Technicians who splice optical fibre in street cabinets and customers' premises must first bare the glass. They take the jacket off a patch cord, and then the coating off the fibre. A nick in the glass can break the joint months later, so the tool must not depend on a careful hand. We need dual-hole fibre stripper pliers: one hole for the jacket, one for the coating. They are worked with one hand, reopen by themselves, and stay shut in the kit until a thumb frees them. A worn tool is replaced whole.

We make hand tools. Our works covers presswork, machining, cold forming, heat treatment, grinding, plastics moulding, surface finishing and bench assembly. Regular suppliers provide forgings, castings, sintered parts, wire goods, fasteners and plating.

| Need | Target or limit |
|---|---|
| Patch cord (IEC 60794-2) | removes a 1.6 to 3.0 mm jacket; 0.9 mm buffer unmarked |
| Fibre (IEC 60793-2) | removes a 0.25 mm coating; 0.125 mm glass untouched |
| Hard squeeze, 100 mm from the pivot | 250 N on each handle, no damage or change of hole |
| Handles pulled apart, same place | 150 N on each, no damage |
| Closing the empty tool, same place | 8 N at most |
| Reach over the open handles, same place | 90 mm at most |
| Length, shut for carrying | 185 mm at most |
| Mass | 140 g at most |
| Surroundings | 0 to 40 °C, dust, damp air; kept in a dry kit |
| Volume | 50,000 a year |
| Cost to make | 7 euros at most |

---

**What the fibre and the hand ask for**

1. **Two holes, each slightly larger than what it must spare.** The jacket hole is 1.0 mm, which leaves 0.05 mm all round the buffer. The coating hole is 0.14 mm, which leaves 7.5 µm all round the glass. That small gap governs the pivot, the closing stop and the finishing.

2. **Loads.** I size for a 300 N squeeze, a fifth above the brief. If the jaws took it, the coating notch, 15 mm from the pivot, would see 300 × 100 / 15 = 2,000 N. Something other than the jaws must stop the handles.

**Crossed blades and the order of the notches**

3. **Blades that slide past each other.** Edges that meet head-on would blunt each other at every closing. Here two flat arms cross on one pivot, and their jaws overlap by 2 mm when shut. Opposed 80° Vs lead the fibre to half-round seats. The outer faces slope back, leaving a 56° edge at the foot of each seat.

4. **Jacket notch outside, coating notch inside.** They sit 21.3 and 15 mm from the pivot. With 14.5° of travel the jaw edges stand 3.4 mm apart at the outer notch, so a 3.0 mm cord enters. With the notches swapped, the same gap would need about 20.5°, and the reach over the handles would grow to about 90 mm, right at the limit. As arranged it is about 81 mm.

5. **Stamped arms.** Forged arms would allow thicker handles, but need more machining to get two flat sliding faces. The cost limit decides for blanks of C45 strip, hardened, tempered to about 45 HRC and ground. Strip of 2.5 mm suits the neighbours. In 3 mm, the corners of the 3.6 mm spring tongue would not enter the coil's 6.2 mm bore. In 2 mm, the rounded edge would leave less flat than the stop screw's axis needs. The worst bending is in the front arm at the stop: 300 × 63 mm / 64.5 mm³ = 290 MPa, well within hardened C45.

**Keeping two half-holes in line**

6. **A ground pin and a screw, not a rivet.** A rivet swells in its hole, and its play cannot be set. The pin is 0.02 mm tight in the front arm. Its 5.988 mm journal runs in a 6 H6 bore with 0.007 to 0.020 mm of play. The pin is stainless steel 420, so the journal needs no blackening.

7. **A disc spring behind the blades.** The pin ends 0.3 mm short of the back, so the screw clamps the blades and not the pin. Between them a bought 8 mm disc spring presses with 41 N. It is set 0.03 mm short of flat, so the blades have no end play and can hardly be prised apart.

**Stopping the hand before the glass**

8. **An adjustable stop.** A fixed stop would have to be right within 0.025 mm to hold the small hole within 0.01 mm. I use an M3 × 10 set screw in a post on the rear arm, meeting the front arm's edge at a 37.1 mm lever. One turn moves the coating notch by 0.5 × 15 / 37.1 = 0.2 mm. The stop takes 300 × 100 / 37.1 = 810 N.

9. **The post.** Its 5 mm spigot is pressed into a ground hole and rolled over behind. Bearing is 810 / (5 × 2.2) = 74 MPa.

**Reopening, and staying shut in the kit**

10. **A coil in two windows.** A leaf spring between the handles would lie where fingers close. A coil across the tool, half in each arm, stands only 1.5 mm proud of each face. With 0.9 mm wire, 8 mm outside and 3.5 active coils, its rate is 81,500 × 0.9⁴ / (8 × 7.1³ × 3.5) = 5.3 N/mm. From 13 mm free it gives about 35 N shut and 18 N open. Tongues 2.5 mm long hold its ends.

11. **A latch that is also the opening stop.** A wire loop at the handle ends would need the other hand. A 1 mm steel plate behind the pivot swings under the thumb and stands as a strut against a hook on the front arm. When parked, its hub stops that hook at full opening. A 150 N pull puts 150 × 100 / 23.6 = 640 N on it. A curved washer gives it drag, so it stays where the thumb leaves it.

**Grips**

12. **Moulded over the tangs.** Dipping gives an even skin, not a 5.2 mm neck and a 10 mm swell. Push-on sleeves can creep. Plasticised PVC moulded through two 3.5 mm holes in each tang is cheap and keyed.

**Making 50,000 a year**

- Arms: blank and pierce, drill the rear arm, broach the seats, harden, temper, grind, blacken. The jaw edges carry 0.3 mm of stock for grinding.
- Pivot pin: turn, drill, countersink and tap, harden, grind. Every journal is gauged.
- Pivot screw and latch rivet: cold-headed C10C; the screw's thread is rolled.
- Latch: progressive die in DC01, then case-hardened.
- Stop post: turned S235, cross-drilled and tapped in a jig, with a soft hollow tail.
- Return spring: coiled from music wire, ends closed.
- Grips: moulded on finished arms; pins centre the tang.
- Bought: disc spring, curved washer, ISO 4026 set screw.

**Assembly, ending with the small hole**

1. Mould the grips on.
2. Press the post into the rear arm, aimed by a rod through its thread, and roll its tail.
3. Rivet on the latch under its washer.
4. Press the pin into the front arm; oil the pin and faces; lay the arms together.
5. Fit the disc spring and screw with thread lock. Run down until the disc is flat, then back off a sixteenth of a turn.
6. With the jaws open, hook the coil on one tongue and spring it over the other.
7. Fit the stop screw, squeeze hard to bed it, set the small hole and lock the thread.
8. Lap the shut seats as a pair with a diamond wire.

**Check against the brief**

| Target | Verdict |
|---|---|
| Jacket and buffer | 3.4 mm entry and 1.0 mm hole: met by size; stripping to be tested |
| Coating and glass | 0.14 mm hole when set; with the pin seated, the halves slip 10 µm at most, and the glass has 15 µm; open for a skewed pull, which can use 20 µm until the play is cut; to be tested on fibre, also with a skewed pull |
| 250 N squeeze | sized for 300 N; post and hole setting to be tested |
| 150 N pull | latch bearing 640 / (3.1 × 1) = 206 MPa, rivet shear 640 / 4.9 mm² = 131 MPa; to be tested |
| 8 N to close | coil 4.3 N plus about 0.8 N estimated drag: about 5 N; to be tested |
| 90 mm reach | met, about 81 mm |
| 185 mm length | met, about 166 mm |
| 140 g | about 120 g estimated; to be weighed |
| Damp, dust, 0 to 40 °C | black finish protects only while oiled; to be tested, with grips and pivot also tried at 0 and 40 °C |
| 50,000 a year | processes suit it; hand lapping is the step to watch |
| 7 euros | not costed; stamped arms, headed parts and moulded PVC serve it |

**Trade-offs I accept, and what must be done before release**

- Half the largest pivot play is 10 µm, more than the 7.5 µm round the glass. The tool relies on the squeeze seating the pin the same way each time, and on lapping the seats shut. In the shut tool the return spring alone holds the pin to one side of its bore with 35 − 4.3 = 31 N, and a squeeze adds to that. From there the halves can slip 10 µm sideways, but the glass can move between them and is touched only beyond 140 − 125 = 15 µm. A skewed pull that lifts the pin off that side could use the full 20 µm and reach the glass. That stays open: before release the largest play must come below 15 µm, by closer limits or by pairing gauged pins with bores, and then be tested on fibre.
- One screw sets both holes; the jacket hole moves 1.4 times as far as the small one.
- The opening stop is weaker than the closing stop: I estimate 240 N at the grips.
- A hard squeeze on steel wire can chip jaw tips of 52 HRC, and a chip can fly into an eye. I therefore temper the arms to about 45 HRC, and accept that the edges wear sooner. Whether that is soft enough is to be tested: before release, trials on steel wire must dent the tips and not chip them. If they still chip, the arms must be tempered further.

design.py (build123d, millimetres) builds the pieces and their assembly, and ends with product, the parts list, where each made piece names the folder of its shop programs. Its other words: bodies: what moves as one, the first standing still; joins: how the copies of a body hold; joints: a tree, each at 0 in the pose drawn; after: joints that move first; holds_by: the pair that keeps a setting, or hand, or load; flexible: thin and springy; stops: copies that meet at the end of a range; springs: their two ends; order: each copy with the way it comes from, and how far; show: about six seconds of the product at work; stands: false if it is held, hung or bolted down; set: formed after fitting; comes_out: pulls right out; yearly: how many are made in a year; spec: the ratings, loads, sizes and flows of such a product; tolerances: datums, sizes and fits that matter, by piece.

FILE: design.py
"""Two-notch fibre stripper. The arms are modelled shut (pivot at the origin, jaws toward -x, mating faces on z = 0) and assembled latched."""
import math

from build123d import *


# Arms
ARM_T = 2.5
EDGE_R = 0.35  # die roll on the outer face; no wider than die and face grinding leave it
LATCHED, OPENING = 2.5, 12  # degrees from shut to latched, and from there to wide open
TANG_W = 13
TANG_KINK = 5  # inside the grip's mouth, where the tang starts to follow the grip
KEY_D, KEY_AT = 3.5, (25, 60)  # holes that key a grip to its tang

# Jaws: half-round seats close to 1.0 round a 900 um buffer (IEC 60794-2) and to 0.14 round 125 um glass (IEC 60793-2)
TIP_X, LAND_Y, CHEEK_Y = -26.4, 1, 2.5
JACKET, COATING = (-21.3, 1.0), (-15, 0.14)  # place and diameter of the round hole that the shut seats form
NOTCH_ANGLE, BEVEL_RUN = 80, 1.7  # of the V that leads into each seat
WHEEL_CLEAR = 0.02  # the tip of the V's wheel stays off the seat, which is broached instead of spark-eroded
EDGE_STOCK, WHEEL_Y = 0.3, 4.3  # left on the blank's land, and where the form runs out

# Pivot: a plain-headed pin, tight in the front arm, and a cross-recessed screw that draws the blades together through a disc spring
PIVOT_HEAD_D, PIN_HEAD_H, PIN_CHAMFER = 10.3, 1.7, 0.4
BORE, PIN_PLAY, PIN_PRESS = 6, 0.012, 0.02  # ground and oiled; more than 0.02 of play would shift the halves of the small hole
JOURNAL_BAND = 0.005  # IT5, upward from the journal as drawn; the bore is H6
PIN_SHORT, PIN_LEAD, PIN_STEP = 0.3, 0.2, 0.2  # the pin ends short of the back, and its press seat starts inside the front arm
BORE_CHAMFER = 0.1  # leads the pin in, and clears the radius under its head
PIVOT_M, PIVOT_PITCH, SCREW_L, SCREW_NECK, SCREW_TIP = 4, 0.5, 4.2, 0.75, 0.4
PIN_SINK_D, PIN_TAP_DEPTH, PIN_DRILL_DEPTH = 4.4, 5.05, 5.8  # the countersink takes the screw's plain neck
PIN_END, PIN_TOP = PIN_SHORT - ARM_T, ARM_T + PIN_HEAD_H
DISC_D, DISC_BORE, DISC_T, DISC_FREE, DISC_SET = 8, 4.2, 0.2, 0.45, 0.23  # DIN 2093 C 8, set nearly flat, so that the blades cannot be prised apart
SCREW_HEAD_H, SCREW_RIM = 2.4, 0.7
CROSS_L, CROSS_W, CROSS_CORE, CROSS_DEPTH, CROSS_POINT = 5, 1.2, 2.2, 1.7, 0.9  # the wings of the recess have straight walls

# Spring and its windows
SPRING_X, SPRING_D, SPRING_WIRE, SPRING_L = 12.4, 8, 0.9, 7
SPRING_FREE, SPRING_COILS = 13, 3.5
WINDOW_IN, WINDOW_OUT, WINDOW_BOW, WINDOW_R = 7.6, 17, 0.6, 1
TONGUE_W, TONGUE_TIP, TONGUE_H, TONGUE_R = 3.6, 3.2, 2.5, 1  # a tongue reaches past the closed turns at each end of the coil

# Latch: a strut between its rivet and the hook of the front arm's heel
LATCH_AT, LATCH_AIM = (27.3, -0.4), 239
LATCH_IN, LATCH_SWING = -6, 93  # with the jaws shut: its tab on the heel, its edge on the post
LATCH_T, LATCH_HUB_R, NOSE_X, NOSE_Y = 1, 3.5, 8.6, 1.5
TAB_X, TAB_Y, TAB_H, TAB_R, BEND_R = 4.7, -0.5, 6, 1.6, 0.5  # the tab stands above the post, so that a thumb gets behind it
RIVET_HEAD_D, RIVET_HEAD_H, RIVET_RIM = 6, 1.8, 0.3
WASHER_D, WASHER_BORE, WASHER_T, WASHER_FREE = 6.3, 3.2, 0.2, 0.68  # bought; smaller than the hub, on which the heel stops
RIVET_D, LATCH_HOLE, WASHER_GAP = 3.1, 3.3, 0.5  # the rivet's shoulder holds the washer squeezed to this gap
RIVET_NECK = LATCH_T + WASHER_GAP

# Hollow tails that are rolled over behind the rear arm: shank, bore, curl and its height
RIVET_TAIL, RIVET_HOLE = (2.5, 1.6, 3.9, 0.55), 2.6
POST_HOLE, POST_PRESS, POST_SINK = 5, 0.03, 0.3  # a ground hole, whose chamfer leads the post in and clears the radius under its shoulder
POST_TAIL = (POST_HOLE + POST_PRESS, 3.4, 6.8, 0.8)
TAIL_SINK, CURL_R = 0.6, 0.4

# Closing stop: ISO 4026 M3 x 10, set with an ISO 2936 key of 1.5
POST_AT, POST_D, POST_H, POST_CHAMFER = (37.6, 0.5), 8, 4.6, 0.3
DIMPLE_D, DIMPLE_DEPTH = 1.6, 0.45
STOP_M, STOP_PITCH, STOP_CHAMFER = 3, 0.5, 0.35
STOP_L, STOP_KEY, STOP_SOCKET, STOP_Z = 10, 1.5, 2, 1.8  # the screw's axis meets the flat of the arm's edge, under the die roll

# Grips: plasticised PVC, moulded over the tangs instead of dipped
CURVED, STRAIGHT = ((44.2, 16.1), 4, 195), ((46, -13), -13, 750)  # middle of the mouth, heading there, radius of the middle line
GRIP_L = 83.5  # to the centre of the round end
NECK_W, NECK_R, MOUTH_R = 16.8, 2, 0.6
SWELL_AT, SWELL_W, BLEND_R = 22, 17.6, 4
NECK_T, SWELL_T = 5.2, 10
EYE_D, EYE_AT = 2, 85  # left by the pins that centre the tang in the mould


def spot(place, x, y):
    """The point (x, y) of a placed frame."""
    return tuple((place * Pos(x, y)).position)[:2]


def on_grip(grip, s):
    """The frame on a grip's middle line, s from its mouth."""
    mouth, heading, radius = grip
    return Pos(*mouth) * Rot(Z=heading) * Pos(0, -radius) * Rot(Z=-math.degrees(s / radius)) * Pos(0, radius)


def tang(grip):
    """Corners (x, y, radius) of a tang: out along its -y edge and back along the other."""
    lead, edges = 2, []
    start, end = on_grip(grip, TANG_KINK + lead), on_grip(grip, GRIP_L)
    for y in (-TANG_W / 2, TANG_W / 2):
        radius = grip[2] + y
        reach = radius * math.tan((GRIP_L - TANG_KINK - lead) / grip[2] / 2)
        edges.append([(*spot(start, -lead, y), 20), (*spot(start, reach, y), radius), (*spot(end, TANG_W / 2, y), TANG_W / 2 - 0.5)])
    return edges[0] + edges[1][::-1]


def mirrored(corners):
    return [(x, -y, *rest) for x, y, *rest in reversed(corners)]


def window(place):
    """Corners of a spring window with seat and tongue at its +y end. Its far end lines up with the other arm's seat when the jaws are open."""
    seat, foot, top = SPRING_L / 2, TONGUE_W / 2, TONGUE_TIP / 2
    tongue = [(SPRING_X + x, y, TONGUE_R) for x, y in ((foot, seat), (top, seat - TONGUE_H), (-top, seat - TONGUE_H), (-foot, seat))]
    near = [(WINDOW_OUT, seat, WINDOW_R), *tongue, (WINDOW_IN, seat, WINDOW_R)]
    far = [(WINDOW_IN, -seat, 1.5), (WINDOW_OUT, -seat, 1.2)]
    bow = [(WINDOW_OUT + WINDOW_BOW, 0, 12)]
    return [(*spot(place * Rot(Z=-turn), x, y), r) for corners, turn in ((near, 0), (far, OPENING), (bow, OPENING / 2)) for x, y, r in corners]


def notch(x, hole, top):
    """A V in the front jaw's mating face, drawn up to y = top; its tip lies in the seat."""
    half = math.radians(NOTCH_ANGLE / 2)
    root = WHEEL_CLEAR - hole / 2
    mouth = (top - root) * math.tan(half)
    return [(x - mouth, top), (x, root), (x + mouth, top)]


# Outlines of the blanks, anticlockwise, as (x, y, corner radius)
SHUT = Rot(Z=-LATCHED)
LATCH_PLACE = Pos(*LATCH_AT) * Rot(Z=LATCH_AIM)
JAW = [(-7.4, 9.3, 6), (-9.7, CHEEK_Y, 2.5), (-13.4, CHEEK_Y, 1), (-14.4, LAND_Y + EDGE_STOCK, 1), (TIP_X, LAND_Y + EDGE_STOCK, 0.6), (TIP_X, -1.8, 1.2), (-11.5, -9.6, 70)]
HOOK = [(*spot(SHUT * LATCH_PLACE, NOSE_X, y), r) for y, r in ((2.1, 0.7), (-2.9, 1))]
THROAT = (22.7, 5.3)
FRONT_OUTLINE = [*JAW, (20.5, -13.6, 6), *HOOK, (21.6, -3.5, 10), (*THROAT, 2.5), *tang(CURVED), (9.5, 14.8, 80)]
REAR_OUTLINE = [*mirrored(JAW), *tang(STRAIGHT), (41.3, -5.4, 4), (42.6, 5, 4.5), (24, 5, 4), (17.5, 13.5, 4)]
FORM_WHEEL = [(TIP_X - 1, WHEEL_Y), (TIP_X - 1, LAND_Y), *notch(*JACKET, LAND_Y), *notch(*COATING, LAND_Y)[:2], notch(*COATING, WHEEL_Y)[2]]
FRONT_BLANK, REAR_BLANK = (FRONT_OUTLINE, window(SHUT), CURVED, 1), (REAR_OUTLINE, mirrored(window(Location())), STRAIGHT, -1)

# The stop screw stands square to the front arm's inner edge, and touches it when the jaws are shut
STOP_EDGE = (Vector(tang(CURVED)[0][:2]) - Vector(THROAT)).normalized()
STOP_WAY = Vector(0, 0, 1).cross(STOP_EDGE)
STOP_REACH = (Vector(THROAT) - Vector(POST_AT)).dot(STOP_WAY)
STOP_AIM = math.degrees(math.atan2(STOP_WAY.Y, STOP_WAY.X))


def rounded(corners):
    """A face from corners (x, y, radius)."""
    with BuildSketch() as sketch:
        Polygon(*[c[:2] for c in corners], align=None)
        for x, y, radius in corners:
            fillet(sketch.vertices().sort_by_distance((x, y, 0))[0], radius)
    return sketch.sketch


def key_holes(grip):
    return [spot(on_grip(grip, s), 0, 0) for s in KEY_AT]


def blank(outline, spring_window, grip, side):
    """An arm's plate with its window, die roll and key holes, on the +z (side 1) or -z (side -1) of the mating plane."""
    with BuildPart() as plate:
        extrude(rounded(outline) - rounded(spring_window), ARM_T, dir=(0, 0, side))
        fillet(plate.faces().sort_by(Axis.Z)[-1 if side > 0 else 0].edges(), EDGE_R)
        with Locations(*key_holes(grip)):
            Hole(KEY_D / 2)
    return plate.part


def arm(outline, spring_window, grip, side):
    """The plate with its pivot bore and its bevelled notches: two Vs, each with a half-round seat at its foot."""
    with BuildPart() as part:
        add(blank(outline, spring_window, grip, side))
        with Locations((0, 0, max(0, side * ARM_T))):
            CounterSinkHole(BORE / 2, BORE / 2 + BORE_CHAMFER, counter_sink_angle=90)
        with BuildSketch():
            Polygon(*(FORM_WHEEL if side > 0 else mirrored(FORM_WHEEL)), align=None)
            for x, hole in (JACKET, COATING):
                with Locations((x, side * LAND_Y / 2)):
                    SlotCenterToCenter(LAND_Y, hole, rotation=90)
        extrude(amount=math.hypot(BEVEL_RUN, ARM_T), dir=(0, -side * BEVEL_RUN, side * ARM_T), mode=Mode.SUBTRACT)
    return part.part


def make_front_arm():
    return arm(*FRONT_BLANK)


def make_rear_arm():
    with BuildPart() as part:
        add(arm(*REAR_BLANK))
        with Locations(LATCH_AT):
            Hole(RIVET_HOLE / 2)
        with Locations(POST_AT):
            CounterSinkHole(POST_HOLE / 2, POST_HOLE / 2 + POST_SINK, counter_sink_angle=90)
    return part.part


def grip_body(grip):
    """The outside of a grip about its middle plane: a flat neck, and an oval swell with round ends."""
    bend = Axis((*spot(on_grip(grip, 0), 0, -grip[2]), 0), (0, 0, -1))
    across = lambda s: Plane(on_grip(grip, s) * Plane.YZ.location)
    with BuildPart() as part:
        with BuildSketch(across(SWELL_AT)):
            Ellipse(SWELL_W / 2, SWELL_T / 2)
        revolve(axis=bend, revolution_arc=math.degrees((GRIP_L - SWELL_AT) / grip[2]))
        for s, way in ((SWELL_AT, 1), (GRIP_L, -1)):
            with BuildSketch(across(s)):
                Ellipse(SWELL_W / 2, SWELL_T / 2)
                split(bisect_by=Plane.YZ)
            revolve(axis=Axis(across(s).origin, (0, 0, way)), revolution_arc=180)
        with BuildSketch(across(0)):
            RectangleRounded(NECK_W, NECK_T, NECK_R)
        revolve(axis=bend, revolution_arc=math.degrees(SWELL_AT / grip[2]))
        fillet(part.edges().filter_by(GeomType.BSPLINE), BLEND_R)
        fillet(part.faces().sort_by_distance((*grip[0], 0))[0].edges(), MOUTH_R)
    return part.part


def grip_on(outline, spring_window, grip, side):
    """A grip round the tang of that blank."""
    with BuildPart() as part:
        add(grip_body(grip).moved(Pos(Z=side * ARM_T / 2)))
        add(blank(outline, spring_window, grip, side), mode=Mode.SUBTRACT)
        with Locations(spot(on_grip(grip, EYE_AT), 0, 0)):
            Hole(EYE_D / 2)
    return part.part


def make_curved_grip():
    return grip_on(*FRONT_BLANK)


def make_straight_grip():
    return grip_on(*REAR_BLANK)


def turned(profile):
    """A round piece about z from its half section (r, z)."""
    with BuildPart() as part:
        with BuildSketch(Plane.XZ):
            Polygon(*profile, align=None)
        revolve(axis=Axis.Z)
    return part.part


def pin_shank():
    """Half section of the pin's ground faces: the journal for the rear arm, the seat that is pressed into the front arm, and the head's underside."""
    journal, seat = (BORE - PIN_PLAY) / 2, (BORE + PIN_PRESS) / 2
    return [(journal, PIN_END + PIN_LEAD), (journal, PIN_STEP), (seat, 2 * PIN_STEP), (seat, ARM_T), (PIVOT_HEAD_D / 2, ARM_T)]


def make_pivot_pin():
    """The blades meet at z = 0; it is tapped from behind."""
    head, shank = PIVOT_HEAD_D / 2, pin_shank()
    with BuildPart() as pin:
        add(turned([(0, PIN_END), (shank[0][0] - PIN_LEAD, PIN_END), *shank, (head, PIN_TOP - PIN_CHAMFER), (head - PIN_CHAMFER, PIN_TOP), (0, PIN_TOP)]))
        with Locations(Pos(Z=PIN_END) * Rot(X=180)):
            Hole((PIVOT_M - PIVOT_PITCH) / 2, PIN_DRILL_DEPTH)
            CounterSinkHole(PIVOT_M / 2, PIN_SINK_D / 2, PIN_TAP_DEPTH, counter_sink_angle=90)
    return pin.part


def make_disc_spring():
    """At its working height: the outer edge stands on z = 0, and the inner edge bears on the screw's head."""
    return turned([(DISC_D / 2, 0), (DISC_D / 2, DISC_T), (DISC_BORE / 2, DISC_SET), (DISC_BORE / 2, DISC_SET - DISC_T)])


def dome(d, height, rim, n=8):
    """Half section (r, z) of a domed head on z = 0, from its rim to its crown."""
    rise = height - rim
    radius = (d * d / 4 + rise * rise) / (2 * rise)
    angles = [math.asin(d / 2 / radius) * k / n for k in range(n, -1, -1)]
    return [(radius * math.sin(a), height - radius * (1 - math.cos(a))) for a in angles]


def domed_head(d, height, rim):
    with BuildPart() as head:
        with BuildSketch(Plane.XZ):
            with BuildLine():
                Polyline((0, height), (0, 0), (d / 2, 0), (d / 2, rim))
                ThreePointArc(*dome(d, height, rim, 2))
            make_face()
        revolve(axis=Axis.Z)
    return head.part


def cross():
    """Outline of the recess."""
    arm_end = [(CROSS_L / 2, -CROSS_W / 2), (CROSS_L / 2, CROSS_W / 2), (CROSS_CORE / 2, CROSS_W / 2), (CROSS_W / 2, CROSS_CORE / 2)]
    return [spot(Rot(Z=90 * k), x, y) for k in range(4) for x, y in arm_end]


def cross_point():
    """Half section of the recess's core, which takes the driver's point."""
    floor = SCREW_HEAD_H - CROSS_DEPTH
    return [(CROSS_CORE / 2, floor), (CROSS_W / 2, floor - CROSS_POINT), (0, floor - CROSS_POINT)]


def make_pivot_screw():
    """The head bears on z = 0; the thread is rolled, and ends at a plain neck. Fitted with thread lock."""
    neck, thread = (PIVOT_M - 0.65 * PIVOT_PITCH) / 2, PIVOT_M / 2
    with BuildPart() as screw:
        add(domed_head(PIVOT_HEAD_D, SCREW_HEAD_H, SCREW_RIM))
        add(turned([(0, -SCREW_L), (thread - SCREW_TIP, -SCREW_L), (thread, SCREW_TIP - SCREW_L), (thread, -SCREW_NECK), (neck, -SCREW_NECK), (neck, 0), (0, 0)]))
        with BuildSketch(Plane.XY.offset(SCREW_HEAD_H)):
            Polygon(*cross(), align=None)
        extrude(amount=-CROSS_DEPTH, mode=Mode.SUBTRACT)
        add(turned([(0, SCREW_HEAD_H), *cross_point()]), mode=Mode.SUBTRACT)
    return screw.part


def make_spring():
    with BuildPart() as spring:
        with BuildSketch():
            Circle(SPRING_D / 2)
            Circle(SPRING_D / 2 - SPRING_WIRE, mode=Mode.SUBTRACT)
        extrude(amount=SPRING_L)
    return spring.part


def latch_plate():
    """The flat of the latch as far as the bend: hub, nose along +x, and a relief between hub and tab."""
    touch = math.atan2(NOSE_Y, NOSE_X) + math.acos(LATCH_HUB_R / math.hypot(NOSE_X, NOSE_Y))
    relief = TAB_X - LATCH_HUB_R
    with BuildSketch() as plate:
        Circle(LATCH_HUB_R)
        Polygon((0, TAB_Y), (NOSE_X, TAB_Y), (NOSE_X, NOSE_Y), (LATCH_HUB_R * math.cos(touch), LATCH_HUB_R * math.sin(touch)), align=None)
        fillet(plate.vertices().sort_by_distance((NOSE_X, NOSE_Y, 0))[0], LATCH_T / 2)
        with Locations((TAB_X - relief / 2, TAB_Y)):
            Circle(relief / 2, mode=Mode.SUBTRACT)
    return plate.sketch


def make_latch():
    with BuildPart() as latch:
        extrude(latch_plate(), LATCH_T)
        with BuildSketch(Plane.XZ.offset(-TAB_Y)):
            with Locations((TAB_X, 0)):
                Rectangle(NOSE_X - TAB_X, LATCH_T, align=Align.MIN)
        revolve(axis=Axis((0, TAB_Y, LATCH_T + BEND_R), (-1, 0, 0)), revolution_arc=90)
        with BuildSketch(Plane.XZ.offset(BEND_R - TAB_Y)) as tab:
            with Locations((TAB_X, LATCH_T + BEND_R)):
                Rectangle(NOSE_X - TAB_X, TAB_H - LATCH_T - BEND_R, align=Align.MIN)
            fillet(tab.vertices().group_by(Axis.Y)[-1], TAB_R)
        extrude(amount=LATCH_T)
        Hole(LATCH_HOLE / 2)
    return latch.part


def set_tail(sizes):
    """A shank from z = 0 through the rear arm, its hollow end rolled over on the back."""
    shank, bore, curl = (d / 2 for d in sizes[:3])
    back = -ARM_T - sizes[3]
    with BuildPart() as tail:
        with BuildSketch(Plane.XZ) as section:
            Polygon((0, TAIL_SINK - ARM_T), (bore, TAIL_SINK - ARM_T), (bore, back), (curl, back), (curl, -ARM_T), (shank, -ARM_T), (shank, 0), (0, 0), align=None)
            fillet(section.vertices().group_by(Axis.Y)[0], CURL_R)
        revolve(axis=Axis.Z)
    return tail.part


def make_latch_rivet():
    """Its shoulder stands on z = 0 and carries latch and washer."""
    with BuildPart() as rivet:
        Cylinder(RIVET_D / 2, RIVET_NECK, align=(Align.CENTER, Align.CENTER, Align.MIN))
        add(domed_head(RIVET_HEAD_D, RIVET_HEAD_H, RIVET_RIM).moved(Pos(Z=RIVET_NECK)))
        add(set_tail(RIVET_TAIL))
    return rivet.part


def make_spring_washer():
    """Bowed, at its working height: its ends press on the latch and its crown on the rivet's head."""
    r = WASHER_D / 2
    with BuildPart() as washer:
        with BuildSketch(Plane.XZ):
            with BuildLine():
                for z in (0, WASHER_T):
                    ThreePointArc((-r, z), (0, z + WASHER_GAP - WASHER_T), (r, z))
                for x in (-r, r):
                    Line((x, 0), (x, WASHER_T))
            make_face()
        extrude(amount=WASHER_D, both=True)
        Cylinder(r - 0.01, 2 * WASHER_FREE, mode=Mode.INTERSECT)
        Hole(WASHER_BORE / 2)
    return washer.part


def post_on(tail):
    """The post stands on z = 0 and is tapped along x."""
    r = POST_D / 2
    with BuildPart() as post:
        add(turned([(0, 0), (r, 0), (r, POST_H - POST_CHAMFER), (r - POST_CHAMFER, POST_H), (DIMPLE_D / 2, POST_H), (0, POST_H - DIMPLE_DEPTH)]))
        add(tail)
        with Locations(Plane.YZ.offset(r) * Pos(0, STOP_Z)):
            Hole(STOP_M / 2)
    return post.part


def make_stop_post():
    return post_on(set_tail(POST_TAIL))


def make_stop_screw():
    """ISO 4026, flat point toward -z; fitted with thread lock."""
    with BuildPart() as screw:
        Cylinder(STOP_M / 2, STOP_L, align=(Align.CENTER, Align.CENTER, Align.MAX))
        chamfer(screw.edges().sort_by(Axis.Z)[0], STOP_CHAMFER)
        with BuildSketch():
            RegularPolygon(STOP_KEY / 2, 6, major_radius=False)
        extrude(amount=-STOP_SOCKET, mode=Mode.SUBTRACT)
    return screw.part


LEVEL = (SWELL_T + ARM_T) / 2  # of the mating faces, when the tool lies on its straight grip
REAR = Pos(Z=LEVEL)
FRONT = REAR * Rot(Z=LATCHED)
POST_PLACE = REAR * Pos(*POST_AT) * Rot(Z=STOP_AIM)

if __name__ == "__main__":
    assembly = Compound(children=[
        REAR * make_rear_arm(),  # Rear arm-1
        REAR * make_straight_grip(),  # Straight grip-1
        FRONT * make_front_arm(),  # Front arm-1
        FRONT * make_curved_grip(),  # Curved grip-1
        FRONT * make_pivot_pin(),  # Pivot pin-1
        REAR * Pos(Z=-ARM_T) * Rot(X=180) * make_disc_spring(),  # Disc spring-1
        REAR * Pos(Z=-ARM_T - DISC_SET) * Rot(180, 0, 20) * make_pivot_screw(),  # Pivot screw-1
        REAR * Pos(SPRING_X, -SPRING_L / 2) * Rot(X=-90) * make_spring(),  # Spring-1
        REAR * LATCH_PLACE * make_latch(),  # Latch-1
        REAR * Pos(*LATCH_AT, LATCH_T) * make_spring_washer(),  # Spring washer-1
        REAR * Pos(*LATCH_AT) * make_latch_rivet(),  # Latch rivet-1
        POST_PLACE * make_stop_post(),  # Stop post-1
        POST_PLACE * Pos(STOP_REACH - STOP_L, 0, STOP_Z) * Rot(Y=-90) * make_stop_screw(),  # Stop screw-1
    ])

UP, DOWN, BLACK, YELLOW = [0, 0, 1], [0, 0, -1], "blackened steel", "#f7a600 plastic"
product = {
    "name": "Two-notch fibre stripper",
    "yearly": 50000,

    "pieces": {
        "Front arm": {"folder": "front_arm", "material": "steel C45", "finish": BLACK},
        "Rear arm": {"folder": "rear_arm", "material": "steel C45", "finish": BLACK},
        "Curved grip": {"folder": "curved_grip", "material": "PVC", "finish": YELLOW},  # both grips are of a soft, plasticised grade
        "Straight grip": {"folder": "straight_grip", "material": "PVC", "finish": YELLOW},
        "Pivot pin": {"folder": "pivot_pin", "material": "stainless steel 420", "finish": "stainless steel",
                      "threads": [{"male": False, "d": PIVOT_M, "pitch": PIVOT_PITCH, "from": [0, 0, PIN_END], "to": [0, 0, PIN_END + PIN_TAP_DEPTH]}]},
        "Pivot screw": {"folder": "pivot_screw", "material": "cold-heading steel C10C", "finish": BLACK,
                        "threads": [{"male": True, "d": PIVOT_M, "pitch": PIVOT_PITCH, "from": [0, 0, -SCREW_NECK], "to": [0, 0, -SCREW_L]}]},
        "Disc spring": {"bought": f"disc spring DIN 2093 C, {DISC_D} x {DISC_BORE} x {DISC_T}, {DISC_FREE} high free, 41 N at {DISC_SET}",
                        "material": "spring steel", "finish": BLACK, "grams": 0.06, "flexible": True},
        "Spring": {"folder": "spring", "material": "spring steel", "finish": BLACK},
        "Latch": {"folder": "latch", "material": "steel DC01", "finish": BLACK},
        "Spring washer": {"bought": f"curved spring washer {WASHER_BORE} x {WASHER_D} x {WASHER_T}, {WASHER_FREE} high free, 15 N at {WASHER_GAP}",
                          "material": "spring steel", "finish": BLACK, "grams": 0.04, "flexible": True},
        "Latch rivet": {"folder": "latch_rivet", "material": "cold-heading steel C10C", "finish": BLACK, "set": True},
        "Stop post": {"folder": "stop_post", "material": "mild steel S235", "finish": BLACK, "set": True},
        "Stop screw": {"bought": f"ISO4026 M{STOP_M}x{STOP_L}", "finish": BLACK},
    },
    "bodies": {"rear": ["Rear arm-1"], "front": ["Front arm-1", "Curved grip-1", "Pivot pin-1", "Pivot screw-1"], "latch": ["Latch-1"], "stop screw": ["Stop screw-1"]},
    "joins": [["Straight grip-1", "Rear arm-1", "overmould"], ["Curved grip-1", "Front arm-1", "overmould"], ["Pivot pin-1", "Front arm-1", "press"],
              ["Pivot screw-1", "Pivot pin-1", "glue"],  # the thread holds it, and a compound only locks the thread
              ["Latch rivet-1", "Rear arm-1", "stake"], ["Stop post-1", "Rear arm-1", "press"], ["Stop post-1", "Rear arm-1", "stake"]],
    "joints": [
        {"name": "jaws", "type": "hinge", "on": "rear", "moves": "front", "at": [0, 0, LEVEL], "axis": UP, "range": [-LATCHED, OPENING], "after": {"latch": LATCH_SWING}},
        {"name": "latch", "type": "hinge", "on": "rear", "moves": "latch", "at": [*LATCH_AT, LEVEL], "axis": UP, "range": [LATCH_IN, LATCH_SWING],
         "after": {"jaws": -LATCHED}, "holds_by": ["Spring washer-1", "Latch-1"]},
        {"name": "stop setting", "type": "screw", "on": "rear", "moves": "stop screw", "at": [*POST_AT, LEVEL + STOP_Z], "axis": list(STOP_WAY),
         "pitch": STOP_PITCH, "range": [-360 * math.ceil((STOP_REACH + POST_D / 2) / STOP_PITCH), 3 * 360],  # with the jaws open it runs further in
         "comes_out": True, "holds_by": ["Stop screw-1", "Stop post-1"]},
    ],
    "stops": [{"joint": "jaws", "at": -LATCHED, "between": ["Front arm-1", "Stop screw-1"]}, {"joint": "jaws", "at": OPENING, "between": ["Front arm-1", "Latch-1"]},
              {"joint": "latch", "at": LATCH_IN, "between": ["Latch-1", "Front arm-1"]}, {"joint": "latch", "at": LATCH_SWING, "between": ["Latch-1", "Stop post-1"]}],
    "springs": [{"copy": "Spring-1", "from": ["rear", [SPRING_X, -SPRING_L / 2, LEVEL]], "to": ["front", [SPRING_X, SPRING_L / 2, LEVEL]]}],
    "order": [
        {"put": ["Rear arm-1"]},
        {"put": ["Straight grip-1"], "from": [1, 0, 0], "travel": 95},  # moulded in place on its tang, not slid on
        {"put": ["Stop post-1"], "from": UP, "travel": 10},  # aimed by a rod through its thread while it is pressed in
        {"put": ["Latch-1"], "from": UP, "travel": 10},
        {"put": ["Spring washer-1"], "from": UP, "travel": 10},
        {"put": ["Latch rivet-1"], "from": UP, "travel": 12},
        {"group": "front", "steps": [{"put": ["Front arm-1"]}, {"put": ["Curved grip-1"], "from": [1, 0, 0], "travel": 95},  # moulded in place too
                                     {"put": ["Pivot pin-1"], "from": UP, "travel": 12}]},
        {"put": ["@front"], "from": UP, "travel": 15},  # pin and mating faces oiled
        {"put": ["Disc spring-1"], "from": DOWN, "travel": 12},
        {"put": ["Pivot screw-1"], "from": DOWN, "travel": 12},  # run down until the disc is flat, then backed off a sixteenth of a turn
        {"put": ["Spring-1"], "from": UP, "travel": 12},  # with the jaws open, hooked on one tongue, squeezed and sprung over the other
        {"put": ["Stop screw-1"], "from": list(-STOP_WAY), "travel": 14},  # set after a hard squeeze; the shut seats are then lapped as a pair with a diamond wire
    ],
    "show": [{"move": {"jaws": -LATCHED}, "seconds": 0.5}, {"move": {"latch": LATCH_SWING}, "seconds": 0.8}, {"move": {"jaws": OPENING}, "seconds": 0.8},
             {"move": {"jaws": -LATCHED}, "seconds": 0.9}, {"move": {"jaws": OPENING}, "seconds": 0.8}, {"move": {"jaws": -LATCHED}, "seconds": 0.9},
             {"move": {"latch": 0}, "seconds": 0.8}, {"move": {"jaws": 0}, "seconds": 0.5}],
    "tolerances": {"Pivot pin": {"features": [{"at": [(BORE - PIN_PLAY) / 2, 0, PIN_END / 2], "size": [0, JOURNAL_BAND]}]},
                   "Rear arm": {"features": [{"at": [BORE / 2, 0, -ARM_T / 2], "size": "H6"}]}},
    "stands": False,
    "spec": {"size": [165, None, None], "grams": 120, "loads": [{"joint": "jaws", "newtons": 300}]},  # length from the tip to the straight grip's end; a hard squeeze
}
